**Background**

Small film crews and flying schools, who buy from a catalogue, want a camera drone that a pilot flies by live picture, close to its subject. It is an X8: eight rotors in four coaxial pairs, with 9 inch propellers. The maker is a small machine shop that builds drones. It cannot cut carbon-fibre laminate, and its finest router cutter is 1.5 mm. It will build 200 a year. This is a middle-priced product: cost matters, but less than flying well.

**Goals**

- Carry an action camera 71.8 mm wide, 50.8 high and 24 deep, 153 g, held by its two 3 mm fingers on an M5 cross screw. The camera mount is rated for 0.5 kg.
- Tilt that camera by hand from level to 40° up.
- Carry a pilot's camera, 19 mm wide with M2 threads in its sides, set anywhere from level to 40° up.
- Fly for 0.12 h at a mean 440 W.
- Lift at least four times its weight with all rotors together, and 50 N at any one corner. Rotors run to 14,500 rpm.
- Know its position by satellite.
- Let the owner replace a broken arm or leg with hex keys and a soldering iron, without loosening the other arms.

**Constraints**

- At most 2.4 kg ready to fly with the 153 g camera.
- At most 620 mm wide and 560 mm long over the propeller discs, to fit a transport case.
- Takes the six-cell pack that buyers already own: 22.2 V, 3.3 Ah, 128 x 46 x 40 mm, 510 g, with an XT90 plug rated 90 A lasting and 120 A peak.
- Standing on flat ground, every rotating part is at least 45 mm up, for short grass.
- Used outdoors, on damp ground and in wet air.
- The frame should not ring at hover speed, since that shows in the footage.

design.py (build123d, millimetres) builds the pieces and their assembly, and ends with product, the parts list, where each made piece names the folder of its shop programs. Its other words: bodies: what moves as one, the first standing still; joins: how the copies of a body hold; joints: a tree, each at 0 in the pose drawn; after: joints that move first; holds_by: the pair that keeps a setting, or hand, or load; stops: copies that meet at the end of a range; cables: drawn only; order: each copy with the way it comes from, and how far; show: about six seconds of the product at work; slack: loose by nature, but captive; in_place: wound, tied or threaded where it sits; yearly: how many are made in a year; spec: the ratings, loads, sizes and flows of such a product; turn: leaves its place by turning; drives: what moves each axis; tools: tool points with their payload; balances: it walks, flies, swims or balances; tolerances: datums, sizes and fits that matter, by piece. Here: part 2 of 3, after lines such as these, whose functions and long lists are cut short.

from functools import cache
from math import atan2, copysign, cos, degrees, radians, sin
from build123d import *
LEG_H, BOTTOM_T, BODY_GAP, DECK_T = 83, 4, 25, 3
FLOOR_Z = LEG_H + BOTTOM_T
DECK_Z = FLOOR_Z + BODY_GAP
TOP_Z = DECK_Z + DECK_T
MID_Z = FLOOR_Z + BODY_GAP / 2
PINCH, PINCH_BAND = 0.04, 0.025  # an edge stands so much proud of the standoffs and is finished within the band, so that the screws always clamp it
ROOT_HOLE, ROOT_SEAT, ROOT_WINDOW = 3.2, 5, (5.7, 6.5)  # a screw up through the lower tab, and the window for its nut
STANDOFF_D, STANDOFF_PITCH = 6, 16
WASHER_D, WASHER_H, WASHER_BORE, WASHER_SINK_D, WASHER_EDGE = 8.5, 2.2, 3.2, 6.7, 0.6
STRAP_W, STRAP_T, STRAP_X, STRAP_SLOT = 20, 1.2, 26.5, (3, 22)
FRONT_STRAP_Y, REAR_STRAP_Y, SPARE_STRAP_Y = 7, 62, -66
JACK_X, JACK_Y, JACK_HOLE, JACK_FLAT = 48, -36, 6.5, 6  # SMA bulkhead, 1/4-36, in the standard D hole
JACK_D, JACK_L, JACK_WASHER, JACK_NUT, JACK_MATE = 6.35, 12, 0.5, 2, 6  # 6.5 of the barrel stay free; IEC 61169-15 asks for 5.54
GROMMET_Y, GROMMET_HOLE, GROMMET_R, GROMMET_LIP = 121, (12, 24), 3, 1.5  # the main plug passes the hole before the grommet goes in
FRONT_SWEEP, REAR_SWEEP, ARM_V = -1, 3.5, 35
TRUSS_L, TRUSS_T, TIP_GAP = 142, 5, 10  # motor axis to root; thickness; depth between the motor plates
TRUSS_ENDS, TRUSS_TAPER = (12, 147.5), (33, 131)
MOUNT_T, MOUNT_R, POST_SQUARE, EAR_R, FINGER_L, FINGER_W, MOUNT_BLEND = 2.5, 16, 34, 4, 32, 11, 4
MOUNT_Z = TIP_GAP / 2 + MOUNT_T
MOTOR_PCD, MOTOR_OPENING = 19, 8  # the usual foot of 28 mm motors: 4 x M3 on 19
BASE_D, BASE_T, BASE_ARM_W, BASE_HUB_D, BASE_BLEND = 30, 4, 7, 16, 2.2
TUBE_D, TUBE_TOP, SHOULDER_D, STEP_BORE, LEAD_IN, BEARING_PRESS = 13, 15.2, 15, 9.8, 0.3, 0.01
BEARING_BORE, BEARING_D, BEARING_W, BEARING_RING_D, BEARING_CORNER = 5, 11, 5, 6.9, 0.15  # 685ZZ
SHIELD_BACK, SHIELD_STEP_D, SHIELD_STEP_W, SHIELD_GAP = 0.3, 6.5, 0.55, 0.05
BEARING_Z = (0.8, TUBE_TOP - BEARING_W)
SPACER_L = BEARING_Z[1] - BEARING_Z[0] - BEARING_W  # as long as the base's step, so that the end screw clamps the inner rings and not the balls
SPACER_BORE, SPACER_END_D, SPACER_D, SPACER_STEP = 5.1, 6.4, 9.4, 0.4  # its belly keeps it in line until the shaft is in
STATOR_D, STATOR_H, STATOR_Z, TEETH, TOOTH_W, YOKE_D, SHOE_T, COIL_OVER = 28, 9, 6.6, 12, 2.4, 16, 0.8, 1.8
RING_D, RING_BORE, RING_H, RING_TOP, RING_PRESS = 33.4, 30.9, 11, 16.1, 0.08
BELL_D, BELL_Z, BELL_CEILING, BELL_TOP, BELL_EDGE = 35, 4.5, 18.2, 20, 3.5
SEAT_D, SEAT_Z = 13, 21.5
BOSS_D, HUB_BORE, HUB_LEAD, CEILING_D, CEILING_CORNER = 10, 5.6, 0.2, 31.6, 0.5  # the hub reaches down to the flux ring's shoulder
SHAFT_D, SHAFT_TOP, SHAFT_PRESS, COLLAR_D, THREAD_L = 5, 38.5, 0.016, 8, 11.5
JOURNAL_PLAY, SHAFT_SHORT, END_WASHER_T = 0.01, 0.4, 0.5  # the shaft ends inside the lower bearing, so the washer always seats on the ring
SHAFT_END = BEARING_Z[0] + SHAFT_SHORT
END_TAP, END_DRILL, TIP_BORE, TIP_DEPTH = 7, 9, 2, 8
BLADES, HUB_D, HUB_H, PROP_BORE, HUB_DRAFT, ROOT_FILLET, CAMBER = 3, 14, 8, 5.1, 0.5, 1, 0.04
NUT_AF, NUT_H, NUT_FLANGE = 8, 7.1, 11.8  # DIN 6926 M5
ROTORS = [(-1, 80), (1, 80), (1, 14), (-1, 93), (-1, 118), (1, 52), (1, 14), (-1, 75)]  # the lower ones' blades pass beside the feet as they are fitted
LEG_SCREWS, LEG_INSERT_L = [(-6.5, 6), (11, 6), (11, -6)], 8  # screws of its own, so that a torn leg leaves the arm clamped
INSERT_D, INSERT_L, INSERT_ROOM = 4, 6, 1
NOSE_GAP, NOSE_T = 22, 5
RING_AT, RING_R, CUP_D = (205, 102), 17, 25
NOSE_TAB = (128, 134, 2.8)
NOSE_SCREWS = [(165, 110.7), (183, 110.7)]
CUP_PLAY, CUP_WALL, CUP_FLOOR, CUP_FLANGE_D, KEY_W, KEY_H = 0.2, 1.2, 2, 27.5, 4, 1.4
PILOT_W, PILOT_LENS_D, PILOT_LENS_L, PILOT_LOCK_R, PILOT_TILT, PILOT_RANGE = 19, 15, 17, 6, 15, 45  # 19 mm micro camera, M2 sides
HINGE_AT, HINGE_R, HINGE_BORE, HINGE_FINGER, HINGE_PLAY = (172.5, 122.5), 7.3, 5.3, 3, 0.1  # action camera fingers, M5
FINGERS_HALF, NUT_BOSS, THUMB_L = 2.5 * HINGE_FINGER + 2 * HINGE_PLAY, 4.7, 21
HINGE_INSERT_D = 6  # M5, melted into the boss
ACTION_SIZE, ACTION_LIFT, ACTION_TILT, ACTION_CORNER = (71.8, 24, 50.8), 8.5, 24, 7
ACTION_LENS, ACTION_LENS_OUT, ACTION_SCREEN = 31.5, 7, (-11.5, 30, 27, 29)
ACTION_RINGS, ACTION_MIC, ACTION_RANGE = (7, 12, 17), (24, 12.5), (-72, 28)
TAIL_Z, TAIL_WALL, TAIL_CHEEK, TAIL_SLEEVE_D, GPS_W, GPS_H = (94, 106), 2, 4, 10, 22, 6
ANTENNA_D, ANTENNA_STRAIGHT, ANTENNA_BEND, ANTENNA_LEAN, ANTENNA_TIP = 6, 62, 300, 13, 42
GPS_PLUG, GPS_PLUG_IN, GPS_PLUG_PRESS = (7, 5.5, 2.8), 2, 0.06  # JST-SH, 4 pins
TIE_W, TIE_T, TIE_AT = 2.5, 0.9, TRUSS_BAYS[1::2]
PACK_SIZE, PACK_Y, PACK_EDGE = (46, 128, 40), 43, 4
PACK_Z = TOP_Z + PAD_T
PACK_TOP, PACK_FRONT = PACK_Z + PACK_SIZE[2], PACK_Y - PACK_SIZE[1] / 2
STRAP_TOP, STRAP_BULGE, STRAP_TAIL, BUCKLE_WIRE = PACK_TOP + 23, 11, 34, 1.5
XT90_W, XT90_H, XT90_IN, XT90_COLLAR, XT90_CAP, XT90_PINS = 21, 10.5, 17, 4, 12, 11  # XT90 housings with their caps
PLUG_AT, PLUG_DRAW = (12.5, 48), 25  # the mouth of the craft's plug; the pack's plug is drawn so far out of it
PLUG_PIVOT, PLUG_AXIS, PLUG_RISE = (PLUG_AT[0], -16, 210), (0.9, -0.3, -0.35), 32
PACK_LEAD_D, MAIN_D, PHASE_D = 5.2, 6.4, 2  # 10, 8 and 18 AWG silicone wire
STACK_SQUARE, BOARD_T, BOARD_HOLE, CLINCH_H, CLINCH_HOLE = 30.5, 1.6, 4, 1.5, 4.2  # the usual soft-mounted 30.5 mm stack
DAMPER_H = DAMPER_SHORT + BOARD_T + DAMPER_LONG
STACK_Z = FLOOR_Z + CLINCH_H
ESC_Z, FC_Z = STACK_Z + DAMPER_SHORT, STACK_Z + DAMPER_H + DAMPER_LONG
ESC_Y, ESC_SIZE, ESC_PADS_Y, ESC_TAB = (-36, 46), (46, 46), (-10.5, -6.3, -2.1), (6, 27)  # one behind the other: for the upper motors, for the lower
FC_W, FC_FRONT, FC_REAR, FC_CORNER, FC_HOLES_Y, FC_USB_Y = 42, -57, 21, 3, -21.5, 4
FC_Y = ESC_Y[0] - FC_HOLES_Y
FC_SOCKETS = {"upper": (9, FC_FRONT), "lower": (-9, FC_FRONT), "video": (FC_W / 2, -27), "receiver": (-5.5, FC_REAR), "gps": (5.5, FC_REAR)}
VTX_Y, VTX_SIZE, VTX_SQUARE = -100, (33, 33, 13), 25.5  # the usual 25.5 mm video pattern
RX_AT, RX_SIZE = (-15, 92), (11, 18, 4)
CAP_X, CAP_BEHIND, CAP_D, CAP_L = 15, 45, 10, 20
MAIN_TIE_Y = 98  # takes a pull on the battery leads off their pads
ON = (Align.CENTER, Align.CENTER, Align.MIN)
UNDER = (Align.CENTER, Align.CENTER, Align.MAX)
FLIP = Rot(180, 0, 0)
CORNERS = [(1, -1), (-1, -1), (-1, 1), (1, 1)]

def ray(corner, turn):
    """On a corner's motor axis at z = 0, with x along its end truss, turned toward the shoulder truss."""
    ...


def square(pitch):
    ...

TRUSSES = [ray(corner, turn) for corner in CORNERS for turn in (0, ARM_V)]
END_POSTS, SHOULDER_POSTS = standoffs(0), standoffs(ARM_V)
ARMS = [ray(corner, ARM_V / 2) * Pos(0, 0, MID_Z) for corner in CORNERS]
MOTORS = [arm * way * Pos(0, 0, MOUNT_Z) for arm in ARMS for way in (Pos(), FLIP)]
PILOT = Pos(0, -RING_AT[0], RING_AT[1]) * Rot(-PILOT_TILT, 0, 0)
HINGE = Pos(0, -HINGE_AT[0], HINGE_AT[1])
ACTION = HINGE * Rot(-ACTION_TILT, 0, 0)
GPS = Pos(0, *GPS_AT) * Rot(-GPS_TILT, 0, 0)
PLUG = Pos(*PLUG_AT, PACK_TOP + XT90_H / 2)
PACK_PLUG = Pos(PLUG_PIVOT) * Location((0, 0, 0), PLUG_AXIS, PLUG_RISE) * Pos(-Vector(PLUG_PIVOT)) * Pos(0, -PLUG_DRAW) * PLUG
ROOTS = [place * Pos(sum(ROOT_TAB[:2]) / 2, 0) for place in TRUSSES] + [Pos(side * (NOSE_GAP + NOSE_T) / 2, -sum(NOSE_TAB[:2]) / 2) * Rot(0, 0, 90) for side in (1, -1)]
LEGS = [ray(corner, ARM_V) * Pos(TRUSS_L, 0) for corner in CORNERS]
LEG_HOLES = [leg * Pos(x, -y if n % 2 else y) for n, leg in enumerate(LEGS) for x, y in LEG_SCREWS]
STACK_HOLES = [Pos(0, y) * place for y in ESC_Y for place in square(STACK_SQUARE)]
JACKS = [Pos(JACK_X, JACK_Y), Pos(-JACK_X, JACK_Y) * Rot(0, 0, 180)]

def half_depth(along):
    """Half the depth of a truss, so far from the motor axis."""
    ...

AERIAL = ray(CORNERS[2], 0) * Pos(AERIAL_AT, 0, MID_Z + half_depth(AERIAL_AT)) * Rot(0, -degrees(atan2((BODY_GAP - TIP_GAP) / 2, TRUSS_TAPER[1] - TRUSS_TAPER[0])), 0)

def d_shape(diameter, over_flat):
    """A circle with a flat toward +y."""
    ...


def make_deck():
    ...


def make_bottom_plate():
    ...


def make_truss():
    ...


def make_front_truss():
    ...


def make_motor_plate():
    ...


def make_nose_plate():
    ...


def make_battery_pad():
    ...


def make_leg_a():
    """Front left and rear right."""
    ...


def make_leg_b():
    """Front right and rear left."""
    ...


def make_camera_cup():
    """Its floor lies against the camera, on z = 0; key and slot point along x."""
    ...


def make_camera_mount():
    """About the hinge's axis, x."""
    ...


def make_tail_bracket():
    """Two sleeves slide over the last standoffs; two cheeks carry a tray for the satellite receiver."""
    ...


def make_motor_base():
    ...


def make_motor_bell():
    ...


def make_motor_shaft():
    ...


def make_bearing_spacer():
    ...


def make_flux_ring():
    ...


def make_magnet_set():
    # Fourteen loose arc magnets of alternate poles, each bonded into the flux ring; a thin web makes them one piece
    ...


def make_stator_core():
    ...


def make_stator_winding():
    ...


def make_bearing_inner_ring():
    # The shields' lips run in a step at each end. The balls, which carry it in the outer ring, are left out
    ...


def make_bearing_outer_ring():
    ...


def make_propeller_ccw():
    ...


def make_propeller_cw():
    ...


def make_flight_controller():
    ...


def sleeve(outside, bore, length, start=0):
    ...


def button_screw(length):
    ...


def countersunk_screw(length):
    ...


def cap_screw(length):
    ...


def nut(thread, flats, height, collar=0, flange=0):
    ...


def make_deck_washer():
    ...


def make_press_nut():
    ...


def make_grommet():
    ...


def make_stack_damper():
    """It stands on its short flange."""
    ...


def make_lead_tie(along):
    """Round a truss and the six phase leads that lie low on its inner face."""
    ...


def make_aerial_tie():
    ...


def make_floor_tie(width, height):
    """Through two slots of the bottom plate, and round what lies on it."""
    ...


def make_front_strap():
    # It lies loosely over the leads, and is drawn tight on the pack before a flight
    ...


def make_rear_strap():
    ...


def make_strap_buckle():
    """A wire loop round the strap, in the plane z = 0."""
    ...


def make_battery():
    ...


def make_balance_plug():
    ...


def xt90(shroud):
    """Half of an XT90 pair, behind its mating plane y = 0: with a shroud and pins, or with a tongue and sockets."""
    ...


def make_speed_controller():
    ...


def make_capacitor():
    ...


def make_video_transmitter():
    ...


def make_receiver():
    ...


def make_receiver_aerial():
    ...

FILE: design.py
def make_gps_board():
    with BuildPart() as board:
        Box(GPS_W, GPS_W, GPS_H - 2, align=ON)
        with Locations((0, -GPS_W / 2, (GPS_H - 2) / 2)):
            Box(GPS_PLUG[0] - GPS_PLUG_PRESS, 2 * GPS_PLUG_IN, GPS_PLUG[2], mode=Mode.SUBTRACT)
    return board.part


def make_gps_plug():
    with BuildPart() as plug:
        with Locations((0, GPS_PLUG_IN - GPS_W / 2, (GPS_H - 2) / 2)):
            Box(*GPS_PLUG, align=(Align.CENTER, Align.MAX, Align.CENTER))
    return plug.part


def make_gps_patch():
    with BuildPart() as patch:
        with BuildSketch(Plane.XY.offset(GPS_H - 2)):
            RectangleRounded(GPS_W - 2, GPS_W - 2, 2)
        extrude(amount=4)
    return patch.part


def make_antenna_jack():
    """Right-angle SMA bulkhead jack; its flange bears on z = 0, and a flat keeps it from turning."""
    barrel = d_shape(JACK_D, JACK_FLAT - (JACK_HOLE - JACK_D))
    with BuildPart() as jack:
        with BuildSketch():
            RegularPolygon(4, 6, major_radius=False)
        extrude(amount=-2)
        Box(6, 6, 9, align=UNDER)
        extrude(barrel, amount=JACK_L)
    return jack.part


def make_antenna():
    with BuildPart() as antenna:
        with BuildLine(Plane.XZ):
            stem = Line((0, 12), (0, ANTENNA_STRAIGHT))
            bend = JernArc(stem @ 1, (0, 1), ANTENNA_BEND, -ANTENNA_LEAN)
            PolarLine(bend @ 1, ANTENNA_TIP, 90 - ANTENNA_LEAN)
        with BuildSketch(Plane.XY.offset(12)):
            Circle(ANTENNA_D / 2)
        sweep()
        with BuildSketch(Plane.XZ):
            Polygon((0, 0), (4.3, 0), (4.9, 2), (4.9, 9), (3.6, 13), (3.6, 30), (0, 33), align=None)  # sleeved SMA plug
        revolve(axis=Axis.Z)
        Cylinder(JACK_D / 2, JACK_MATE, align=ON, mode=Mode.SUBTRACT)
    return antenna.part


def make_pilot_camera():
    with BuildPart() as camera:
        Box(PILOT_W, PILOT_W - 1, PILOT_W)
        fillet(camera.edges().filter_by(Axis.Y), 2)
        with BuildSketch(Plane.XZ):
            Circle(PILOT_LENS_D / 2)
        extrude(amount=PILOT_LENS_L)
        chamfer(camera.edges().group_by(Axis.Y)[0], 0.6)
        with BuildSketch(Plane.XZ.offset(PILOT_LENS_L)):
            Circle(PILOT_LENS_D / 2 - 2)
        extrude(amount=-1, mode=Mode.SUBTRACT)
        with Locations(*[(side * PILOT_W / 2, y) for side in (1, -1) for y in (0, PILOT_LOCK_R)]):
            Cylinder(1, 10, rotation=(0, 90, 0), mode=Mode.SUBTRACT)
    return camera.part


def make_pilot_lens():
    with BuildPart() as lens:
        with BuildSketch(Plane.XZ.offset(PILOT_LENS_L - 1)):
            Circle(PILOT_LENS_D / 2 - 2)
        extrude(amount=1)
    return lens.part


def action_panes():
    """Front screen, lens cover and rear screen: plane, centre and size."""
    width, depth, height = ACTION_SIZE
    return [(Plane.XZ.offset(depth / 2), (ACTION_SCREEN[0], ACTION_LIFT + ACTION_SCREEN[1]), ACTION_SCREEN[2:], 2.5),
            (Plane.XZ.offset(depth / 2 + ACTION_LENS_OUT), ((width - ACTION_LENS) / 2, ACTION_LIFT + height - ACTION_LENS / 2), (ACTION_LENS - 5, ACTION_LENS - 5), 4.5),
            (Plane.XZ.offset(0.8 - depth / 2), (0, ACTION_LIFT + height / 2), (width - 10, height - 10), 3)]


def action_pane(index):
    plane, centre, size, radius = action_panes()[index]
    with BuildPart() as pane:
        with BuildSketch(plane):
            with Locations(centre):
                RectangleRounded(*size, radius)
        extrude(amount=-0.8)
    return pane.part


def make_action_lens():
    (plane, centre, _, _), pane = action_panes()[1], action_pane(1)
    with BuildPart() as lens:
        add(pane)
        with BuildSketch(plane):  # the rings of the lens, which lie behind the cover
            with Locations(centre):
                for diameter in ACTION_RINGS[::-1]:
                    Circle(diameter / 2)
                    Circle(diameter / 2 - 0.5, mode=Mode.SUBTRACT)
        extrude(amount=-0.2, mode=Mode.SUBTRACT)
    return lens.part


def make_action_camera():
    """About its hinge's axis, x."""
    width, depth, height = ACTION_SIZE
    top, panes = ACTION_LIFT + height, [action_pane(k) for k in range(3)]
    with BuildPart() as camera:
        with BuildSketch(Plane.XZ):
            with Locations((0, ACTION_LIFT + height / 2)):
                RectangleRounded(width, height, ACTION_CORNER)
        extrude(amount=depth / 2, both=True)
        fillet(camera.edges().group_by(Axis.Y)[0] + camera.edges().group_by(Axis.Y)[-1], 2)
        with BuildSketch(Plane.XZ.offset(depth / 2 - 3)):
            with Locations(action_panes()[1][1]):
                RectangleRounded(ACTION_LENS - 0.6, ACTION_LENS - 0.6, ACTION_CORNER - 0.3)
        extrude(amount=ACTION_LENS_OUT + 3)
        fillet(camera.edges().group_by(Axis.Y)[0], 1.2)
        add(panes, mode=Mode.SUBTRACT)
        with BuildSketch(Plane.XZ.offset(depth / 2)):  # microphone
            with Locations((ACTION_MIC[0], ACTION_LIFT + ACTION_MIC[1])):
                with GridLocations(1.8, 3, 4, 3):
                    Circle(0.5)
        extrude(amount=-1, mode=Mode.SUBTRACT)
        with BuildSketch(Plane.XY.offset(top)):  # shutter button
            with Locations((-width / 4, 0)):
                RectangleRounded(14, 11, 3.5)
        extrude(amount=0.7)
        with BuildSketch(Plane.YZ.offset(width / 2)):  # mode button
            with Locations((0, top - 22)):
                RectangleRounded(9, 13, 3)
        extrude(amount=0.6)
        with BuildSketch(Plane.YZ.offset(-width / 2)):  # seam of the battery door
            with Locations((0, ACTION_LIFT + height / 2)):
                RectangleRounded(depth - 6, height - 15, 2)
                RectangleRounded(depth - 7, height - 16, 1.5, mode=Mode.SUBTRACT)
        extrude(amount=0.4, mode=Mode.SUBTRACT)
        for side in (1, -1):
            with BuildSketch(Plane.YZ.offset(side * (HINGE_FINGER + HINGE_PLAY))):
                Circle(HINGE_R)
                Rectangle(2 * HINGE_R, ACTION_LIFT, align=(Align.CENTER, Align.MIN))
                Circle(HINGE_BORE / 2, mode=Mode.SUBTRACT)
            extrude(amount=HINGE_FINGER / 2, both=True)
    return camera.part


def make_thumb_screw():
    """Its shoulder bears on z = 0."""
    with BuildPart() as part:
        Cylinder(4.5, 16, align=ON)
        with BuildSketch(Plane.XY.offset(15)) as knob:
            Circle(5.2)
            with PolarLocations(0, 3, 60):
                SlotCenterPoint((3, 0), (5.6, 0), 4.6)
        extrude(amount=11)
        Cylinder(2.5, THUMB_L, align=UNDER)
    return part.part


# ---- Where the copies stand
def side_plane(x):
    """A nose plate's place: its x points ahead, its y up."""
    return Location(Plane((x, 0, 0), x_dir=(0, -1, 0), z_dir=(-1, 0, 0)))


def outward(side):
    return Rot(0, 90 * side, 0)


def propellers(sense):
    return [Pos(motor.position.X, motor.position.Y, MID_Z + (-(MOUNT_Z + SEAT_Z + HUB_H) if n % 2 else MOUNT_Z + SEAT_Z)) * Rot(0, 0, angle)
            for n, (motor, (turns, angle)) in enumerate(zip(MOTORS, ROTORS)) if turns == sense]


def inner_side(corner):
    """The side of a shoulder truss, along its own y, that looks into the V."""
    return corner[0] * corner[1] * -1


CUP_SLOT = Vector(0, cos(radians(PILOT_RANGE / 2)), -sin(radians(PILOT_RANGE / 2)))
LEAD_TIES = [[ray(corner, ARM_V) * Pos(along, 0, MID_Z) * Rot(0, 0, 90 * inner_side(corner)) for corner in CORNERS] for along in TIE_AT]
PILOT_SCREWS = [PILOT * Pos(side * (PILOT_W / 2 + CUP_FLOOR), y) * outward(side) for side in (1, -1) for y in (0, PILOT_LOCK_R)]
CAPS = [Pos(CAP_X, y + CAP_BEHIND, FLOOR_Z) for y in ESC_Y]
POSTS = END_POSTS + SHOULDER_POSTS
DAMPERS = [place * Pos(0, 0, STACK_Z) for place in STACK_HOLES] + [place * Pos(0, 0, STACK_Z + 2 * DAMPER_H) * FLIP for place in STACK_HOLES[:4]]
ON_EDGE = Pos(0, 0, MID_Z) * Rot(90, 0, 0) * Pos(0, 0, -TRUSS_T / 2)

if __name__ == "__main__":
    truss, front_truss, motor_plate, nose_plate = make_truss(), make_front_truss(), make_motor_plate(), make_nose_plate()
    leg_a, leg_b, cup = make_leg_a(), make_leg_b(), make_camera_cup()
    base, bell, shaft, flux_ring, magnets = make_motor_base(), make_motor_bell(), make_motor_shaft(), make_flux_ring(), make_magnet_set()
    core, winding, inner_ring, outer_ring = make_stator_core(), make_stator_winding(), make_bearing_inner_ring(), make_bearing_outer_ring()
    propeller_cw, propeller_ccw, propeller_nut = make_propeller_cw(), make_propeller_ccw(), nut(SHAFT_D, NUT_AF, 4.7, NUT_H, NUT_FLANGE)
    short_screw, frame_screw, stack_screw, small_screw, video_screw = button_screw(6), button_screw(10), button_screw(25), cap_screw(6), cap_screw(8)
    deck_screw, root_screw, deck_washer, shaft_washer = countersunk_screw(10), countersunk_screw(16), make_deck_washer(), sleeve(7, 3.2, END_WASHER_T)
    post, standoff, spacer = sleeve(STANDOFF_D - 1, 3, TIP_GAP), sleeve(STANDOFF_D, 3, BODY_GAP), make_bearing_spacer()
    insert, leg_insert = sleeve(INSERT_D, 3, INSERT_L, -INSERT_L), sleeve(INSERT_D, 3, LEG_INSERT_L, -LEG_INSERT_L)
    press_nut, lock_nut, damper = make_press_nut(), nut(3, 5.5, 2.4, 4), make_stack_damper()
    speed_controller, capacitor, capacitor_tie, grommet = make_speed_controller(), make_capacitor(), make_floor_tie(CAP_D, CAP_D), make_grommet()
    jack, jack_washer, jack_nut = make_antenna_jack(), sleeve(10, JACK_HOLE, JACK_WASHER), nut(JACK_D, 8, JACK_NUT)
    antenna, buckle = make_antenna(), make_strap_buckle()
    outer_tie, inner_tie, shrouded, tongued = make_lead_tie(TIE_AT[0]), make_lead_tie(TIE_AT[1]), xt90(True), xt90(False)
    assembly = Compound(children=[
        Pos(0, 0, LEG_H) * make_bottom_plate(),  # Bottom plate-1
        Pos(0, 0, DECK_Z) * make_deck(),  # Deck-1
        Pos(0, 0, TOP_Z) * make_battery_pad(),  # Battery pad-1
        *[place * ON_EDGE * front_truss for place in TRUSSES[:4]],  # Front truss
        *[place * ON_EDGE * truss for place in TRUSSES[4:]],  # Truss
        *[place * Pos(0, 0, FLOOR_Z) * standoff for place in POSTS],  # Standoff
        *[place * Pos(0, 0, TOP_Z) * deck_washer for place in POSTS],  # Deck washer
        *[place * Pos(0, 0, TOP_Z + WASHER_H) * deck_screw for place in POSTS],  # Deck screw
        *[place * Pos(0, 0, LEG_H) * FLIP * frame_screw for place in POSTS],  # Bottom screw
        *[place * Pos(0, 0, LEG_H) * FLIP * deck_washer for place in ROOTS],  # Root washer
        *[place * Pos(0, 0, LEG_H - WASHER_H) * FLIP * root_screw for place in ROOTS],  # Root screw
        *[place * Pos(0, 0, FLOOR_Z + ROOT_SEAT) * Rot(0, 0, 90) * lock_nut for place in ROOTS],  # Root nut
        *[place * leg_a for place in LEGS[0::2]],  # Leg A
        *[place * leg_b for place in LEGS[1::2]],  # Leg B
        *[place * Pos(0, 0, LEG_H) * leg_insert for place in LEG_HOLES],  # Leg insert
        *[place * Pos(0, 0, FLOOR_Z) * frame_screw for place in LEG_HOLES],  # Leg screw
        *[motor * Pos(0, 0, -MOUNT_T) * motor_plate for motor in MOTORS],  # Motor plate
        *[arm * place * Pos(0, 0, -TIP_GAP / 2) * post for arm in ARMS for place in square(POST_SQUARE)],  # Motor post
        *[motor * place * short_screw for motor in MOTORS for place in square(POST_SQUARE)],  # Post screw
        *[motor * place * Pos(0, 0, -MOUNT_T) * FLIP * short_screw for motor in MOTORS for place in square(MOTOR_PCD / 2 ** 0.5)],  # Motor screw, thread lock
        *[motor * base for motor in MOTORS],  # Motor base
        *[motor * core for motor in MOTORS],  # Motor stator
        *[motor * winding for motor in MOTORS],  # Motor winding
        *[motor * Pos(0, 0, z) * outer_ring for motor in MOTORS for z in BEARING_Z],  # Bearing outer ring
        *[motor * Pos(0, 0, z) * inner_ring for motor in MOTORS for z in BEARING_Z],  # Bearing inner ring
        *[motor * bell for motor in MOTORS],  # Motor bell
        *[motor * flux_ring for motor in MOTORS],  # Flux ring
        *[motor * magnets for motor in MOTORS],  # Rotor magnets
        *[motor * shaft for motor in MOTORS],  # Motor shaft
        *[motor * Pos(0, 0, BEARING_Z[1] - SPACER_L) * spacer for motor in MOTORS],  # Bearing spacer
        *[motor * Pos(0, 0, BEARING_Z[0]) * FLIP * shaft_washer for motor in MOTORS],  # Shaft washer
        *[motor * Pos(0, 0, BEARING_Z[0] - END_WASHER_T) * FLIP * short_screw for motor in MOTORS],  # Shaft screw, thread lock
        *[place * propeller_cw for place in propellers(-1)],  # Propeller CW
        *[place * propeller_ccw for place in propellers(1)],  # Propeller CCW
        *[motor * Pos(0, 0, SEAT_Z + HUB_H) * propeller_nut for motor in MOTORS],  # Propeller nut
        *[side_plane(x) * nose_plate for x in (NOSE_GAP / 2 + NOSE_T, -NOSE_GAP / 2)],  # Nose plate
        *[Location(Plane((side * PILOT_W / 2, -RING_AT[0], RING_AT[1]), x_dir=CUP_SLOT, z_dir=(side, 0, 0))) * cup for side in (1, -1)],  # Camera cup
        PILOT * make_pilot_camera(),  # Pilot camera-1
        PILOT * make_pilot_lens(),  # Pilot camera lens-1
        *[place * small_screw for place in PILOT_SCREWS],  # Camera screw, locking patch
        HINGE * make_camera_mount(),  # Camera mount-1
        *[Pos(side * NOSE_GAP / 2, -ahead, z) * outward(side) * insert for side in (1, -1) for ahead, z in NOSE_SCREWS],  # Mount insert
        *[Pos(side * (NOSE_GAP / 2 + NOSE_T), -ahead, z) * outward(side) * frame_screw for side in (1, -1) for ahead, z in NOSE_SCREWS],  # Nose screw
        HINGE * Pos(FINGERS_HALF + NUT_BOSS, 0) * outward(1) * sleeve(HINGE_INSERT_D, 5, INSERT_L, -INSERT_L),  # Hinge nut-1
        HINGE * Pos(-FINGERS_HALF, 0) * outward(-1) * make_thumb_screw(),  # Thumb screw-1
        ACTION * make_action_camera(),  # Action camera-1
        ACTION * action_pane(0),  # Action camera front screen-1
        ACTION * make_action_lens(),  # Action camera lens-1
        ACTION * action_pane(2),  # Action camera rear screen-1
        Pos() * make_tail_bracket(),  # Tail bracket-1
        GPS * make_gps_board(),  # GPS module-1
        GPS * make_gps_patch(),  # GPS patch-1
        GPS * make_gps_plug(),  # GPS plug-1
        *[place * Pos(0, 0, FLOOR_Z) * press_nut for place in STACK_HOLES],  # Press nut
        *[place * Pos(0, 0, LEG_H) * FLIP * stack_screw for place in STACK_HOLES],  # Stack screw
        *[place * damper for place in DAMPERS],  # Stack damper
        *[Pos(0, y, ESC_Z) * speed_controller for y in ESC_Y],  # Speed controller
        Pos(0, FC_Y, FC_Z) * make_flight_controller(),  # Flight controller-1
        *[place * Pos(0, 0, STACK_Z + (2 if n < 4 else 1) * DAMPER_H) * lock_nut for n, place in enumerate(STACK_HOLES)],  # Stack nut
        *[place * Pos(0, 0, CAP_D / 2) * capacitor for place in CAPS],  # Capacitor
        *[place * capacitor_tie for place in CAPS],  # Capacitor tie
        Pos(0, MAIN_TIE_Y, FLOOR_Z) * make_floor_tie(2 * MAIN_D, MAIN_D),  # Main lead tie-1
        Pos(0, VTX_Y, FLOOR_Z) * make_video_transmitter(),  # Video transmitter-1
        *[Pos(0, VTX_Y, LEG_H) * place * FLIP * video_screw for place in square(VTX_SQUARE)],  # Video screw
        Pos(*RX_AT, FLOOR_Z) * make_receiver(),  # Receiver-1
        AERIAL * make_receiver_aerial(),  # Receiver aerial-1
        AERIAL * Rot(0, 0, 90) * make_aerial_tie(),  # Aerial tie-1
        *[place * outer_tie for place in LEAD_TIES[0]],  # Outer lead tie
        *[place * inner_tie for place in LEAD_TIES[1]],  # Inner lead tie
        *[place * Pos(0, 0, DECK_Z) * jack for place in JACKS],  # Antenna jack
        *[place * Pos(0, 0, TOP_Z) * jack_washer for place in JACKS],  # Jack washer
        *[place * Pos(0, 0, TOP_Z + JACK_WASHER) * jack_nut for place in JACKS],  # Jack nut
        *[place * Pos(0, 0, DECK_Z + JACK_L - JACK_MATE) * antenna for place in JACKS],  # Antenna
        Pos(0, GROMMET_Y, DECK_Z) * grommet,  # Grommet-1
        Pos(0, PACK_Y, PACK_Z) * make_battery(),  # Battery-1
        Pos(10, PACK_FRONT - 2, PACK_Z + 10) * make_balance_plug(),  # Balance plug-1
        PACK_PLUG * tongued,  # Battery plug-1
        PLUG * FLIP * shrouded,  # Main plug-1
        Pos(0, FRONT_STRAP_Y) * make_front_strap(),  # Front strap-1
        Pos(0, REAR_STRAP_Y) * make_rear_strap(),  # Rear strap-1
        Pos(PACK_SIZE[0] / 2 + STRAP_BULGE + 2.5, FRONT_STRAP_Y, STRAP_TOP + STRAP_T / 2) * Rot(0, 90, 0) * buckle,  # Strap buckle-1
    ])


# ---- The product
def named(piece, *numbers):
    return [f"{piece}-{n}" for n in numbers]


def every(piece, count):
    return named(piece, *range(1, count + 1))


def nth(piece, group, size):
    """The copies of a piece that belong to one motor or one arm, counted from 1."""
    return named(piece, *range((group - 1) * size + 1, group * size + 1))


def at(place, *point):
    return [round(v, 2) for v in (place * Pos(*point)).position]


def way(place, *direction):
    return [round(v, 4) for v in (place * Pos(*direction)).position - place.position]


def propeller_of(n):
    sense = ROTORS[n - 1][0]
    return f"Propeller {'CCW' if sense > 0 else 'CW'}-{[turns for turns, _ in ROTORS[:n]].count(sense)}"


def made(folder, material, finish, **more):
    return {"folder": folder, "material": material, "finish": finish, **more}


def bought(name, material, finish, grams, **more):
    return {"bought": name, "material": material, "finish": finish, "grams": grams, **more}


def thread(d, pitch, start, end, male=False):
    return {"male": male, "d": d, "pitch": pitch, "from": list(start), "to": list(end)}


def lead(d, colour, *points):
    """A wire through points on the frame; a point may name another body first."""
    bodies = [p[0] if isinstance(p[0], str) else "frame" for p in points]
    spots = [Vector(*(p[1] if isinstance(p[0], str) else p)) for p in points]
    legs = [(b - a).normalized() for a, b in zip(spots, spots[1:])]
    headings = [legs[0], *[(a + b).normalized() for a, b in zip(legs, legs[1:])], legs[-1]]
    return {"d": d, "finish": f"{colour} plastic",
            "through": [[body, [round(v, 2) for v in spot], [round(v, 3) for v in heading]] for body, spot, heading in zip(bodies, spots, headings)]}


def loom(across, *points):
    """Supply, ground, transmit and receive side by side, at a JST-SH plug's pitch; across: the way its pins count."""
    spots = [Vector(*point) for point in points]
    normals = [(b - a).cross(Vector(0, 0, 1)).normalized() for a, b in zip([spots[0], *spots], [*spots[1:], spots[-1]])]
    sense = round(normals[0].dot(Vector(*across)))
    return [lead(0.9, colour, *[tuple(spot + normal * sense * (k - 1.5)) for spot, normal in zip(spots, normals)]) for k, colour in enumerate(("red", "black", "yellow", "white"))]


def phase_lead(n, k):
    """Phase k (0 to 2) of motor n: from the winding, over its plate, along the shoulder truss, to its pad."""
    corner, motor, upper = CORNERS[(n - 1) // 2], MOTORS[n - 1], n % 2
    (side, end), inner, pitch = corner, inner_side(corner), PHASE_D + 0.1
    truss = ray(corner, ARM_V) * Pos(0, 0, MID_Z)
    across = (k - 1) * pitch * inner * (1 if upper else -1)
    column = TRUSS_T / 2 + 1.2 + upper * pitch
    row = 1.2 + (k if upper else 2 - k) * pitch
    pad_z, pad_y, out = ESC_Z + BOARD_T + 1.3, ESC_Y[1 - upper] - end * ESC_PADS_Y[k], ESC_SIZE[0] / 2
    low, lane = PHASE_D / 2, out + 3.5 + k * pitch
    over = [at(motor, 9.6, across, STATOR_Z - COIL_OVER), at(motor, 10.4, across, 2.2), at(motor, 12.6, across, low), at(motor, 16, across, low), at(motor, FINGER_L - 1, across, 1.1)]
    along = [at(truss, 43, inner * (8 + (k - 1) * pitch), 3.5 if upper else -7.5),
             *[at(truss, u, inner * column, row - half_depth(u + TIE_W / 2)) for u in (TIE_AT[0] - 2, TIE_AT[0] + 8, TIE_AT[1], TIE_AT[1] + 6)],
             at(truss, TRUSS_L - 4, inner * (column + 9), row - BODY_GAP / 2 + 1)]
    if end < 0:
        along.append(at(truss, TRUSS_L + 8, inner * (column + 9), row - BODY_GAP / 2 + 2))
    if end * pad_y < 0:  # along the body's side to the far board
        level = pad_z + end * 3
        inside = [(side * lane, end * 42, level), (side * lane, end * 20, level), (side * lane, pad_y + end * 12, level), (side * (out + 2), pad_y + end * 2.5, pad_z + end / 2)]
    elif end < 0:
        inside = [(side * lane, pad_y - 7, pad_z), (side * (out + 2), pad_y - 1.5, pad_z)]
    else:
        inside = [(side * (out + 7), pad_y + 2 + k, pad_z)]
    return lead(PHASE_D, "black", *over, *along, *inside, (side * (out - 2), pad_y, pad_z))


def fc_socket(name, out=0):
    """A point so far out of the mouth of one of the flight controller's sockets."""
    x, y = FC_SOCKETS[name]
    return (x + out, FC_Y + y, FC_TOP) if name == "video" else (x, FC_Y + y + copysign(1, y) * out, FC_TOP)


def controller_lead(name, board, *between):
    """Eight-core flat lead from the flight controller round to a speed controller's socket."""
    y, z = ESC_Y[board] - ESC_SIZE[1] / 2, ESC_Z + BOARD_T + 1.5
    return lead(1.2, "white", fc_socket(name, -1), fc_socket(name, 4), *between, (0, y - 4, z), (0, y, z))


def antenna_lead(side):
    """With a slack bend before the jack."""
    z, y = DECK_Z - 6, VTX_Y + 10
    return lead(1.4, "black", (side * VTX_SIZE[0] / 2, y, FLOOR_Z + 7), (side * 22, y + 1.5, FLOOR_Z + 8), (side * 29, y + 14, z - 3), (side * 32, -56, z + 2),
                (side * 29, JACK_Y - 2, z + 2), (side * 33, JACK_Y + 5, z + 1), (side * (JACK_X - 8), JACK_Y + 1, z), (side * (JACK_X - 3), JACK_Y, z))


def capacitor_leg(board, pole):
    """To the underside of a speed controller's plus (1) or minus (-1) pad."""
    y, z, pad_y = ESC_Y[board] + CAP_BEHIND - CAP_L / 2, FLOOR_Z + CAP_D / 2 + 2.5 * pole, ESC_Y[board] + ESC_TAB[1]
    return lead(0.8, "red" if pole > 0 else "black", (CAP_X, y, z), (CAP_X - 1, y - 2, z - 1 - pole), (pole * ESC_TAB[0] + 4, pad_y + 4.5, ESC_Z - 1.5 + pole / 2),
                (pole * ESC_TAB[0], pad_y + 2, ESC_Z - 0.4))


def main_lead(pole):
    """From the main plug, down through the grommet and under a tie, to the rear speed controller."""
    x, back, y, z = PLUG_AT[0] - pole * XT90_PINS / 2, PLUG_AT[1] + XT90_IN + XT90_COLLAR + XT90_CAP, GROMMET_Y - 2.5 - pole * 3.5, PACK_TOP + XT90_H / 2
    side, low, pad = pole * MAIN_D / 2, FLOOR_Z + MAIN_D / 2, (pole * ESC_TAB[0], ESC_Y[1] + ESC_TAB[1] + 2, ESC_Z + BOARD_T + MAIN_D / 2)
    return lead(MAIN_D, "red" if pole > 0 else "black", (x, back, z), (x + 0.5, back + 6, z), (x + 3, y - 16, z - 0.5), (x + 4, y - 4, z - 6), (x * 0.6 + 2, y, PACK_Z + 22),
                (0.5, y, TOP_Z + 4), (0, y, DECK_Z - 1), (side * 0.6, y - 5, low + 7), (side, MAIN_TIE_Y + 3 - pole, low + 0.1), (side, MAIN_TIE_Y - 4, low + 0.1),
                (pad[0] - pole, pad[1] + 9, pad[2] - 1), pad)


def link_lead(pole):
    """From the rear speed controller's battery pad, in a loose arch, to the front one's."""
    x, z, (front, rear) = pole * ESC_TAB[0], ESC_Z + BOARD_T + PACK_LEAD_D / 2, [y + ESC_TAB[1] for y in ESC_Y]
    return lead(PACK_LEAD_D, "red" if pole > 0 else "black", (x, rear - 3, z), (x, rear - 13, z + 3), (x, rear - 32, z + 4), (x, front + 33, z + 3.5), (x, front + 14, z + 0.5), (x, front, z))


def pack_lead(pole, *points):
    """From the pack's front, under the front strap, to its plug."""
    return lead(PACK_LEAD_D, "red" if pole > 0 else "black", *points, *[("plug", at(PACK_PLUG, -pole * XT90_PINS / 2, -XT90_COLLAR - XT90_CAP - out, 0)) for out in (1, 0)])


NUMBERS = range(1, len(MOTORS) + 1)
LAMINATE, CARBON, RED, BLACK_PRINT = "FR4", "#232427 plastic", "#e8174f anodised", "#1c1d20 plastic"
MOTOR_KIT = "brushless outrunner motor stator and magnet set 2809, 12N14P, 900 KV, 25.2 V, 50 A peak, sensorless"
PACK = "lithium polymer battery 6S 22.2 V 3.3 Ah 100C with balance plug and XT90-S anti-spark plug"
ACTION_UNIT = "action camera 71.8 x 50.8 with its own battery and folding fingers"
PILOT_UNIT = "FPV micro camera 19 mm, digital, with coaxial lead"
GPS_UNIT = "GPS module 22 x 22 with patch antenna, 5 V 50 mA"
STRAP_UNIT = "hook-and-loop battery strap 20 x 300 with buckle"
TIE = bought("cable tie 2.5 x 100, nylon, 80 N", "PA6", "black plastic", 0.2, flexible=True)
OPEN_TIE = bought("releasable cable tie 2.5 x 100, nylon", "PA6", "black plastic", 0.2, flexible=True)  # on the arms, which the owner may change
FC_TOP = FC_Z + BOARD_T + 1.5
GPS_LEAD = [at(GPS, 0, GPS_PLUG_IN - GPS_PLUG[1] - GPS_W / 2 - out, (GPS_H - 2) / 2) for out in (8, 0)]
SUNK_WASHER = bought("countersunk washer M3, 8.5 x 2.2, anodised aluminium", "aluminium", "#c04ad0 anodised", 0.2)
BOARDS = [*every("Speed controller", 2), "Flight controller-1"]
TRUSS_NAMES = every("Front truss", 4) + every("Truss", 4)
PAIR_THRUST = 50  # newtons, of two coaxial rotors at full throttle
UP, DOWN = [0, 0, 1], [0, 0, -1]

def motor_steps(n):
    motor = MOTORS[n - 1]
    out, back = way(motor, 0, 0, 1), way(motor, 0, 0, -1)
    lower, upper = ([f"Bearing outer ring-{k}", f"Bearing inner ring-{k}"] for k in (2 * n - 1, 2 * n))
    return {"group": f"motor {n}", "steps": [
        {"put": [f"Motor base-{n}"]},
        {"put": lower, "from": back, "travel": 10},
        {"put": [f"Bearing spacer-{n}"], "from": out, "travel": 15},
        {"put": upper, "from": out, "travel": 10},
        {"put": [f"Motor stator-{n}", f"Motor winding-{n}"], "from": out, "travel": 15},
        {"group": f"rotor {n}", "steps": [
            {"put": [f"Motor bell-{n}"]},
            {"put": [f"Flux ring-{n}"], "from": back, "travel": 16},
            {"put": [f"Rotor magnets-{n}"], "from": back, "travel": 16},
            {"put": [f"Motor shaft-{n}"], "from": back, "travel": 40}]},  # then balanced with putty under the crown, to ISO 21940 G6.3
        {"put": [f"@rotor {n}"], "from": out, "travel": 20},
        {"put": [f"Shaft washer-{n}"], "from": back, "travel": 5},
        {"put": [f"Shaft screw, thread lock-{n}"], "from": back, "travel": 10},
        {"put": [f"Motor plate-{n}"], "from": back, "travel": 5},
        {"put": nth("Motor screw, thread lock", n, 4), "from": back, "travel": 10}]}


def arm_steps(a):
    upper, lower = 2 * a - 1, 2 * a
    return {"group": f"arm {a}", "steps": [
        motor_steps(lower), {"put": [f"@motor {lower}"]},
        {"put": nth("Motor post", a, 4), "from": UP, "travel": 10},
        {"put": nth("Post screw", lower, 4), "from": DOWN, "travel": 10},
        {"put": TRUSS_NAMES[upper - 1:lower], "from": UP, "travel": 20},
        *[{"put": [f"Root nut-{n}"], "from": way(ROOTS[n - 1], 0, 1, 0), "travel": 7} for n in (upper, lower)],
        motor_steps(upper), {"put": [f"@motor {upper}"], "from": UP, "travel": 15},
        {"put": nth("Post screw", upper, 4), "from": UP, "travel": 10}]}


def root_steps(*numbers):
    return [{"put": named("Root washer", *numbers), "from": DOWN, "travel": 5}, {"put": named("Root screw", *numbers), "from": DOWN, "travel": 20}]


def cheek_steps(n, side):
    return {"group": f"cheek {n}", "steps": [{"put": [f"Nose plate-{n}"]}, {"put": [f"Camera cup-{n}"], "from": [-side, 0, 0], "travel": 10},
                                             {"put": [f"Root nut-{len(TRUSSES) + n}"], "from": [side, 0, 0], "travel": 7}]}


def leg_steps(a):
    leg = f"Leg {'A' if a % 2 else 'B'}-{(a + 1) // 2}"
    return {"group": f"leg {a}", "steps": [{"put": [leg]}, {"put": nth("Leg insert", a, len(LEG_SCREWS)), "from": UP, "travel": 10}]}


def board_steps(n):
    return [{"group": f"board {n}", "steps": [{"put": [BOARDS[n - 1]]}, {"put": nth("Stack damper", n, 4), "from": UP if n < 3 else DOWN, "travel": 8}]},
            {"put": [f"@board {n}"], "from": UP, "travel": 25}]


def edge_bands(thickness, *edges):
    """The clamped edges of a plate, each (x, y); the first is the datum."""
    return {"general": "ISO 2768-mK", "datums": [[*edges[0], thickness / 2]], "features": [{"at": [*edge, thickness / 2], "place": PINCH_BAND} for edge in edges[1:]]}


product = {
    "name": "X8 coaxial FPV camera drone",
    "yearly": 200,
    "balances": True,
    "pieces": {
        "Bottom plate": made("bottom_plate", LAMINATE, CARBON),
        "Deck": made("deck", LAMINATE, "#3b3c42 plastic"),
        "Front truss": made("front_truss", LAMINATE, CARBON),
        "Truss": made("truss", LAMINATE, CARBON),
        "Motor plate": made("motor_plate", LAMINATE, CARBON),
        "Nose plate": made("nose_plate", LAMINATE, CARBON),
        "Battery pad": made("battery_pad", "rubber EPDM", "#2a2d33 rubber"),
        "Leg A": made("leg_a", "PA12", BLACK_PRINT),
        "Leg B": made("leg_b", "PA12", BLACK_PRINT),
        "Camera mount": made("camera_mount", "PA12", BLACK_PRINT),
        "Camera cup": made("camera_cup", "PA12", "#0b6343 plastic"),
        "Tail bracket": made("tail_bracket", "PA12", BLACK_PRINT),
        "Motor base": made("motor_base", "aluminium 7075-T6", "black anodised",
                           threads=[thread(3, 0.5, at(p, 0, 0, 0), at(p, 0, 0, BASE_T)) for p in square(MOTOR_PCD / 2 ** 0.5)]),
        "Motor bell": made("motor_bell", "aluminium 6061-T6", RED),  # its two press fits keep it in tension, which 6061 bears in the wet
        "Bearing spacer": made("bearing_spacer", "aluminium 6061-T6", "aluminium"),
        "Motor shaft": made("motor_shaft", "stainless steel 420", "stainless steel",
                            threads=[thread(5, 0.8, (0, 0, SHAFT_TOP - THREAD_L), (0, 0, SHAFT_TOP), True), thread(3, 0.5, (0, 0, SHAFT_END), (0, 0, SHAFT_END + END_TAP))]),
        "Flux ring": made("flux_ring", "mild steel S235", "nickel"),
        "Propeller CW": made("propeller_cw", "PA6-GF30", "#2f3542 plastic"),
        "Propeller CCW": made("propeller_ccw", "PA6-GF30", "#2f3542 plastic"),
        "Flight controller": made("flight_controller", "FR4", "black"),
        "Motor stator": bought(MOTOR_KIT, "electrical steel", "dark green paint", 18.4),
        "Motor winding": bought(MOTOR_KIT, "copper", "copper", 11.5),
        "Rotor magnets": bought(MOTOR_KIT, "neodymium N52H", "nickel", 6),
        "Bearing outer ring": {"bought": "BEARING 685"},
        "Bearing inner ring": {"bought": "BEARING 685"},
        "Shaft washer": {"bought": "ISO7089 M3"},
        **{name: {"bought": size, "finish": "blackened steel"} for name, size in {
            "Shaft screw, thread lock": "ISO7380 M3x6", "Motor screw, thread lock": "ISO7380 M3x6", "Post screw": "ISO7380 M3x6", "Bottom screw": "ISO7380 M3x10", "Nose screw": "ISO7380 M3x10",
            "Stack screw": "ISO7380 M3x25", "Root screw": "ISO10642 M3x16", "Leg screw": "ISO7380 M3x10", "Camera screw, locking patch": "ISO4762 M2x6", "Video screw": "ISO4762 M2x8"}.items()},
        "Deck screw": {"bought": "ISO10642 M3x10", "finish": "#a23cb8 anodised"},
        "Deck washer": SUNK_WASHER, "Root washer": SUNK_WASHER,
        "Root nut": {"bought": "ISO10511 M3"},
        "Leg insert": {"bought": "INSERT M3x8"},
        "Mount insert": {"bought": "INSERT M3x6"},
        "Press nut": {"bought": "CLINCH M3"},
        "Stack nut": {"bought": "ISO10511 M3"},
        "Hinge nut": {"bought": "INSERT M5x6"},
        "Propeller nut": bought("flanged nylon-insert lock nut M5, DIN 6926", "steel", "dark nickel", 2, threads=[thread(5, 0.8, (0, 0, 0), (0, 0, NUT_H))]),
        "Thumb screw": bought("action camera thumb screw M5", "stainless steel in a nylon knob", "black plastic", 8, threads=[thread(5, 0.8, (0, 0, -8), (0, 0, -THUMB_L), True)]),
        "Standoff": bought("aluminium round spacer M3 x 25, threaded, outside 6, knurled, length +0/-0.05", "aluminium", "black anodised", 1.5, threads=[thread(3, 0.5, (0, 0, 0), (0, 0, BODY_GAP))]),
        "Motor post": bought("aluminium round standoff M3 x 10, threaded, outside 5, knurled, length +0/-0.05", "aluminium", "black anodised", 0.4, threads=[thread(3, 0.5, (0, 0, 0), (0, 0, TIP_GAP))]),
        "Stack damper": bought("silicone damping grommet M3 for a 4 mm hole, 6 x 7", "silicone", "blue silicone", 0.15),
        "Grommet": bought("rubber grommet, oblong, for a 12 x 24 hole, 3 mm panel", "rubber EPDM", "black rubber", 1.1),
        "Speed controller": bought("4-in-1 brushless speed controller board, 6S, 4 x 60 A, with shunt and current limiter, 30.5 mm holes", "FR4", "#14171c plastic", 18),
        "Capacitor": bought("low-ESR electrolytic capacitor 1000 uF 35 V, 10 x 20", "aluminium", "black plastic", 3),
        "Video transmitter": bought("digital video transmitter 5.8 GHz, 7 to 26 V, 8 W, 25.5 mm holes", "aluminium", "grey anodised", 28,
                                    threads=[thread(2, 0.4, at(p, 0, 0, 0), at(p, 0, 0, 4.5)) for p in square(VTX_SQUARE)]),
        "Receiver": bought("radio control receiver 2.4 GHz, 5 V 0.1 A, in shrink sleeve", "FR4", "black plastic", 1.5),
        "Receiver aerial": bought("whip aerial 2.4 GHz with coaxial lead", "wire in a plastic sleeve", "black plastic", 0.6),
        "GPS module": bought(GPS_UNIT, "FR4", "black plastic", 3),
        "GPS patch": bought(GPS_UNIT, "ceramic", "#8a625c ceramic", 6),
        "GPS plug": bought("JST-SH plug, 4 pins, with leads", "PA6", "white plastic", 0.1),
        "Antenna jack": bought("SMA bulkhead jack, right angle, long barrel with flat, with coaxial lead", "brass", "gold", 4, threads=[thread(JACK_D, 0.706, (0, 0, 0), (0, 0, JACK_L), True)]),
        "Jack washer": bought("SMA lock washer 1/4", "phosphor bronze", "gold", 0.2),
        "Jack nut": bought("SMA panel nut 1/4-36", "brass", "gold", 0.4, threads=[thread(JACK_D, 0.706, (0, 0, 0), (0, 0, JACK_NUT))]),
        "Antenna": bought("sleeved long-range antenna 5.8 GHz, SMA, 170 mm", "coaxial cable in a plastic sleeve", "black rubber", 11, threads=[thread(JACK_D, 0.706, (0, 0, 0), (0, 0, JACK_MATE))]),
        "Pilot camera": bought(PILOT_UNIT, "PC", "black plastic", 8,
                               threads=[thread(2, 0.4, (side * PILOT_W / 2, y, 0), (side * (PILOT_W / 2 - 5), y, 0)) for side in (1, -1) for y in (0, PILOT_LOCK_R)]),
        "Pilot camera lens": bought(PILOT_UNIT, "glass", "#10131c glass", 0.3),
        "Action camera": bought(ACTION_UNIT, "PC", "#26282e plastic", 145),
        "Action camera front screen": bought(ACTION_UNIT, "glass", "#39444f glass", 1.5),
        "Action camera lens": bought(ACTION_UNIT, "glass", "#2f3442 glass", 1.5),
        "Action camera rear screen": bought(ACTION_UNIT, "glass", "#15181d glass", 5),
        "Battery": bought(PACK, "lithium polymer cells in a heat-shrink sleeve", "#33363b plastic", 500),
        "Balance plug": bought(PACK, "PA6", "white plastic", 1),
        "Battery plug": bought(PACK, "PA6", "#f2b632 plastic", 8),
        "Main plug": bought("XT90 plug, male, 90 A, 120 A peak", "PA6", "#f2b632 plastic", 7),
        "Front strap": bought(STRAP_UNIT, "fabric", "#1b1c24 fabric", 5),
        "Strap buckle": bought(STRAP_UNIT, "steel", "nickel", 1),
        "Rear strap": bought("hook-and-loop battery strap 20 x 250, rubberised", "fabric", "#30353f fabric", 5),
        "Outer lead tie": OPEN_TIE, "Inner lead tie": OPEN_TIE, "Aerial tie": OPEN_TIE, "Capacitor tie": TIE, "Main lead tie": TIE,
    },
    "tolerances": {
        **{name: edge_bands(TRUSS_T, *[(x, side * (gap / 2 + PINCH)) for x, gap in ((TRUSS_ENDS[1] - 1, BODY_GAP), (TRUSS_ENDS[0] + 1, TIP_GAP)) for side in (-1, 1)])
           for name in ("Front truss", "Truss")},
        "Nose plate": edge_bands(NOSE_T, (NOSE_TAB[1] + 8, FLOOR_Z - PINCH), (NOSE_TAB[1] + 8, DECK_Z + PINCH)),
        "Bearing spacer": {"general": "ISO 2768-mK", "datums": [[SPACER_END_D / 2 - 0.3, 0, 0], [SPACER_BORE / 2, 0, SPACER_L / 2]],
                           "features": [{"at": [SPACER_END_D / 2 - 0.3, 0, SPACER_L], "place": 0.015}]},
        "Motor base": {"general": "ISO 2768-mK", "datums": [[BASE_HUB_D / 2 - 1, 0, 0], [(BEARING_D - BEARING_PRESS) / 2, 0, BEARING_Z[0] + BEARING_W / 2]],
                       "features": [*[{"at": [(BEARING_D - BEARING_PRESS) / 2, 0, z + BEARING_W / 2], "size": "JS6", "ra": 0.8} for z in BEARING_Z],
                                    *[{"at": [(STEP_BORE + BEARING_D) / 4, 0, z], "place": 0.02} for z in (BEARING_Z[1] - SPACER_L, BEARING_Z[1])],
                                    {"at": [TUBE_D / 2, 0, STATOR_Z + STATOR_H / 2], "size": "h7"}]},
        "Motor bell": {"general": "ISO 2768-mK", "datums": [[SEAT_D / 2 - 1, 0, SEAT_Z], [HUB_BORE / 2, 0, BELL_TOP]],
                       "features": [{"at": [HUB_BORE / 2, 0, BELL_TOP], "size": "JS6"}, {"at": [RING_D / 2, 0, RING_TOP - RING_H / 2], "size": "JS7"}]},
        "Motor shaft": {"general": "ISO 2768-mK", "datums": [[SHIELD_STEP_D / 2 - 0.3, 0, TUBE_TOP], [(BEARING_BORE - JOURNAL_PLAY) / 2, 0, BEARING_Z[1]]],
                        "features": [{"at": [(BEARING_BORE - JOURNAL_PLAY) / 2, 0, BEARING_Z[1]], "size": "js6", "ra": 0.8},
                                     {"at": [(HUB_BORE + SHAFT_PRESS) / 2, 0, BELL_TOP], "size": "js5"}]},
        "Flux ring": {"general": "ISO 2768-mK", "datums": [[(RING_D + RING_BORE) / 4 - 0.1, 0, RING_TOP], [(RING_D + RING_PRESS) / 2, 0, RING_TOP - RING_H / 2]],
                      "features": [{"at": [(RING_D + RING_PRESS) / 2, 0, RING_TOP - RING_H / 2], "size": "js7"}, {"at": [RING_BORE / 2, 0, RING_TOP - RING_H / 2], "size": "H7"}]},
    },
    "bodies": {
        "frame": ["Bottom plate-1"],
        **{f"rotor {n}": [*[f"{piece}-{n}" for piece in ("Motor bell", "Flux ring", "Rotor magnets", "Motor shaft", "Bearing spacer", "Shaft washer", "Shaft screw, thread lock", "Propeller nut")],
                          *nth("Bearing inner ring", n, 2), propeller_of(n)] for n in NUMBERS},
        "action camera": ["Action camera-1", "Action camera front screen-1", "Action camera lens-1", "Action camera rear screen-1"],
        "pilot camera": ["Pilot camera-1", "Pilot camera lens-1", *every("Camera screw, locking patch", 4)],
        "plug": ["Battery plug-1"],
    },
    # All frame screws are set with medium thread lock; only the motors' screws are named so
    "joins": [
        *[[ring, f"Motor base-{n}", "press"] for n in NUMBERS for ring in nth("Bearing outer ring", n, 2)],
        *[[f"Motor stator-{n}", f"Motor base-{n}", "glue"] for n in NUMBERS],
        *[[f"Flux ring-{n}", f"Motor bell-{n}", "press"] for n in NUMBERS],
        *[[f"Rotor magnets-{n}", f"Flux ring-{n}", "glue"] for n in NUMBERS],
        *[[f"Motor shaft-{n}", f"Motor bell-{n}", "press"] for n in NUMBERS],
        # The inserts are knurled and melted in with a hot tip
        *[[insert, leg_steps(a)["steps"][0]["put"][0], "press"] for a in range(1, 5) for insert in nth("Leg insert", a, len(LEG_SCREWS))],
        *[[insert, "Camera mount-1", "press"] for insert in [*every("Mount insert", 4), "Hinge nut-1"]],
        *[[press_nut, "Bottom plate-1", "press"] for press_nut in every("Press nut", 8)],  # knurled broaching nuts for laminate
        *[[f"Camera cup-{n}", f"Nose plate-{n}", "glue"] for n in (1, 2)],
        *[[f"Root nut-{n}", plate, "glue"] for n, plate in enumerate(TRUSS_NAMES + every("Nose plate", 2), 1)],  # so that it stays when its screw is out
        *[[damper, board, "snap"] for n, board in enumerate(BOARDS, 1) for damper in nth("Stack damper", n, 4)],
        ["Grommet-1", "Deck-1", "snap"], ["GPS plug-1", "GPS module-1", "press"],
        *[[f"Action camera {pane}-1", "Action camera-1", "glue"] for pane in ("front screen", "lens", "rear screen")],
        ["Pilot camera lens-1", "Pilot camera-1", "glue"], ["GPS patch-1", "GPS module-1", "glue"],
        ["Battery pad-1", "Deck-1", "glue"], ["Receiver-1", "Bottom plate-1", "glue"], ["GPS module-1", "Tail bracket-1", "glue"],  # by double-sided tape
        *[[f"{tie}-{a}", TRUSS_NAMES[2 * a - 1], "tie"] for tie in ("Outer lead tie", "Inner lead tie") for a in range(1, 5)],
        ["Main lead tie-1", "Bottom plate-1", "tie"], ["Aerial tie-1", "Truss-1", "tie"], ["Aerial tie-1", "Receiver aerial-1", "tie"],
        *[[f"Capacitor tie-{n}", held, "tie"] for n in (1, 2) for held in (f"Capacitor-{n}", "Bottom plate-1")],
        *[[strap, held, "tie"] for strap in ("Front strap-1", "Rear strap-1") for held in ("Battery-1", "Deck-1")],  # closed by hook and loop
        ["Rear strap-1", "Main plug-1", "tie"],
    ],
    "joints": [
        *[{"name": f"rotor {n}", "type": "hinge", "on": "frame", "moves": f"rotor {n}", "at": at(MOTORS[n - 1], 0, 0, STATOR_Z + STATOR_H / 2), "axis": [0, 0, ROTORS[n - 1][0]]} for n in NUMBERS],
        {"name": "action camera tilt", "type": "hinge", "on": "frame", "moves": "action camera", "at": at(HINGE, 0, 0, 0), "axis": [-1, 0, 0],
         "range": list(ACTION_RANGE), "holds_by": ["Camera mount-1", "Action camera-1"]},
        {"name": "pilot camera tilt", "type": "hinge", "on": "frame", "moves": "pilot camera", "at": at(PILOT, 0, 0, 0), "axis": [-1, 0, 0],
         "range": [-PILOT_TILT, PILOT_RANGE - PILOT_TILT], "holds_by": ["Camera cup-1", "Pilot camera-1"]},
        {"name": "plug", "type": "turn-slide", "on": "frame", "moves": "plug", "at": list(PLUG_PIVOT), "axis": [0, 1, 0], "about": way(Pos(), *-Vector(PLUG_AXIS).normalized()),
         "range": {"turn": [0, PLUG_RISE], "slide": [0, PLUG_DRAW]}, "after": {"plug.turn": PLUG_RISE}, "slack": True, "holds_by": "hand"},
    ],
    "stops": [{"joint": "pilot camera tilt", "at": end, "between": ["Camera screw, locking patch-2", "Camera cup-1"]} for end in (-PILOT_TILT, PILOT_RANGE - PILOT_TILT)],
    # 900 KV gives 10.6 mN m an ampere: 20 A lasting. At full throttle the propeller takes 0.52 N m (49 A) at 14,500 rpm and lifts 31 N
    "drives": [{"joint": f"rotor {n}", "by": [f"Motor stator-{n}", f"Rotor magnets-{n}"], "rated": 0.21, "peak": 0.52, "speed": 87000} for n in NUMBERS],
    "tools": [{"on": "Camera mount-1", "at": at(ACTION, 0, 0, ACTION_LIFT + ACTION_SIZE[2] / 2), "payload_kg": 0.5}],  # the finger mount's rating
    # Rails
    #   22.2 V (25.2 full), 16 A hovering: pack > XT90-S pair > 8 AWG > rear speed controller > 10 AWG > front one; each has its capacitor.
    #     Each controller measures its own supply on a shunt and cuts its pulses back at 45 A lasting and 60 A for 10 s, whatever the throttle and with a fouled propeller too.
    #     As on all such craft there is no fuse and no cut-out in the pack: the flight controller watches volts and amperes and warns the pilot.
    #   22.2 V, 0.5 A: speed controllers' flat leads > flight controller J1, J2 > its two 65 V step-down converters
    #   12 V, 0.7 A: first converter > J3 > video transmitter > coaxial lead > pilot camera
    #   5 V, 0.6 A: second converter > J4 receiver, J5 GPS module
    #   3.3 V, 0.15 A: regulator on the flight controller > processor, gyro, barometer
    # Rotors 1, 3, 5, 7: front speed controller, commanded from J1. Rotors 2, 4, 6, 8: rear one, from J2. Three 18 AWG leads each, 49 A at the peak.
    # No encoders or brakes: the controllers read the undriven phase and brake electrically. Stop: disarm or failsafe by radio; pulling the plug cuts all.
    "cables": [
        *[phase_lead(n, k) for n in NUMBERS for k in range(3)],
        pack_lead(1, (-14, PACK_FRONT, PACK_Z + 5), (-10, PACK_FRONT - 7, PACK_Z + 4), (3, PACK_FRONT - 13, PACK_Z + 7), (13, PACK_FRONT - 11, PACK_Z + 22),
                  (14, PACK_FRONT - 7, PACK_Z + 40), (14, PACK_FRONT + 3, PACK_TOP + 10), (15, FRONT_STRAP_Y - 9, PACK_TOP + 12)),
        pack_lead(-1, (18, PACK_FRONT, PACK_Z + 20), (20, PACK_FRONT - 6, PACK_Z + 28), (20.5, PACK_FRONT - 5, PACK_TOP - 1), (21, PACK_FRONT + 4, PACK_TOP + 8),
                  (22, FRONT_STRAP_Y - 9, PACK_TOP + 10)),
        lead(2.4, "red", (10, PACK_FRONT, PACK_Z + 32), (10, PACK_FRONT - 3, PACK_Z + 25), (10, PACK_FRONT - 2, PACK_Z + 13.5)),
        *[make(pole) for make in (main_lead, link_lead) for pole in (1, -1)],
        *[capacitor_leg(board, pole) for board in (0, 1) for pole in (1, -1)],
        controller_lead("upper", 0, (7, FC_Y + FC_FRONT - 8, FC_Z - 1), (3, FC_Y + FC_FRONT - 3, ESC_Z + 3.3)),
        controller_lead("lower", 1, (-16, FC_Y + FC_FRONT - 9, FC_TOP), (-24, FC_Y + FC_FRONT - 2, FC_TOP), (-25, FC_Y, FC_TOP), (-22, 6, ESC_Z + 6), (-8, 13, ESC_Z + 2)),
        *loom((0, 1, 0), fc_socket("video", -1), (25.5, -43, FC_TOP), (27.5, -52, FC_TOP), (25, -68, FC_TOP - 3), (14, -77, FLOOR_Z + 6), (10, VTX_Y + VTX_SIZE[1] / 2, FLOOR_Z + 5)),
        *loom((-1, 0, 0), fc_socket("receiver", -1), fc_socket("receiver", 9), (-8, 45, FC_TOP + 2), (-10, 66, FC_TOP), (RX_AT[0], RX_AT[1] - 16, FLOOR_Z + 5),
              (RX_AT[0], RX_AT[1] - RX_SIZE[1] / 2, FLOOR_Z + 2)),
        *loom((-1, 0, 0), fc_socket("gps", -1), fc_socket("gps", 9), (5.5, 70, FC_TOP + 3), (5.5, GROMMET_Y - 16, DECK_Z - 4), (5.4, GROMMET_Y + 13, DECK_Z - 4), (4.5, GROMMET_Y + 25, DECK_Z - 4), *GPS_LEAD),
        lead(1.2, "black", at(AERIAL, 4, 0, 1.5), at(AERIAL, 9, -2.5, 1.2), at(AERIAL, 16, -6, -4), (RX_AT[0] - 5, RX_AT[1] + 18, FLOOR_Z + 6), (RX_AT[0], RX_AT[1] + RX_SIZE[1] / 2, FLOOR_Z + 2)),
        antenna_lead(1), antenna_lead(-1),
        lead(2, "black", ("pilot camera", at(PILOT, 0, PILOT_W / 2 - 0.5, 0)), ("pilot camera", at(PILOT, 0, PILOT_W / 2 + 4, 0)), (4, -176, 93), (0, -158, 96), (0, -135, FLOOR_Z + 7),
             (0, VTX_Y - VTX_SIZE[1] / 2, FLOOR_Z + 6)),
    ],
    "order": [
        {"put": ["Bottom plate-1"]},
        {"put": every("Press nut", 8), "from": UP, "travel": 5},
        {"put": every("Stack screw", 8), "from": DOWN, "travel": 30},
        *board_steps(1), *board_steps(2),
        {"put": [*every("Capacitor", 2), "Video transmitter-1", "Receiver-1"], "from": UP, "travel": 25},
        {"put": every("Video screw", 4), "from": DOWN, "travel": 10},
        {"put": every("Standoff", 16), "from": UP, "travel": 25},
        {"put": every("Bottom screw", 16), "from": DOWN, "travel": 15},
        # Each arm is screwed down as it is set in, and then stands without the deck
        *[step for a in range(1, 5) for step in (arm_steps(a), {"put": [f"@arm {a}"], "from": UP, "travel": 40}, *root_steps(2 * a - 1, 2 * a))],
        *[step for a in range(1, 5) for step in (leg_steps(a), {"put": [f"@leg {a}"], "from": DOWN, "travel": 10},
                                                 {"put": nth("Leg screw", a, len(LEG_SCREWS)), "from": UP, "travel": 15})],
        # All leads are soldered from above, to open pads; the flight controller only plugs in. The nuts are run down until they touch the dampers
        *board_steps(3),
        {"put": every("Stack nut", 8), "from": UP, "travel": 15},
        {"put": every("Outer lead tie", 4) + every("Inner lead tie", 4) + every("Capacitor tie", 2) + ["Main lead tie-1"], "in_place": "tied"},
        {"put": ["Receiver aerial-1"], "from": UP, "travel": 10},
        {"put": ["Aerial tie-1"], "in_place": "tied"},
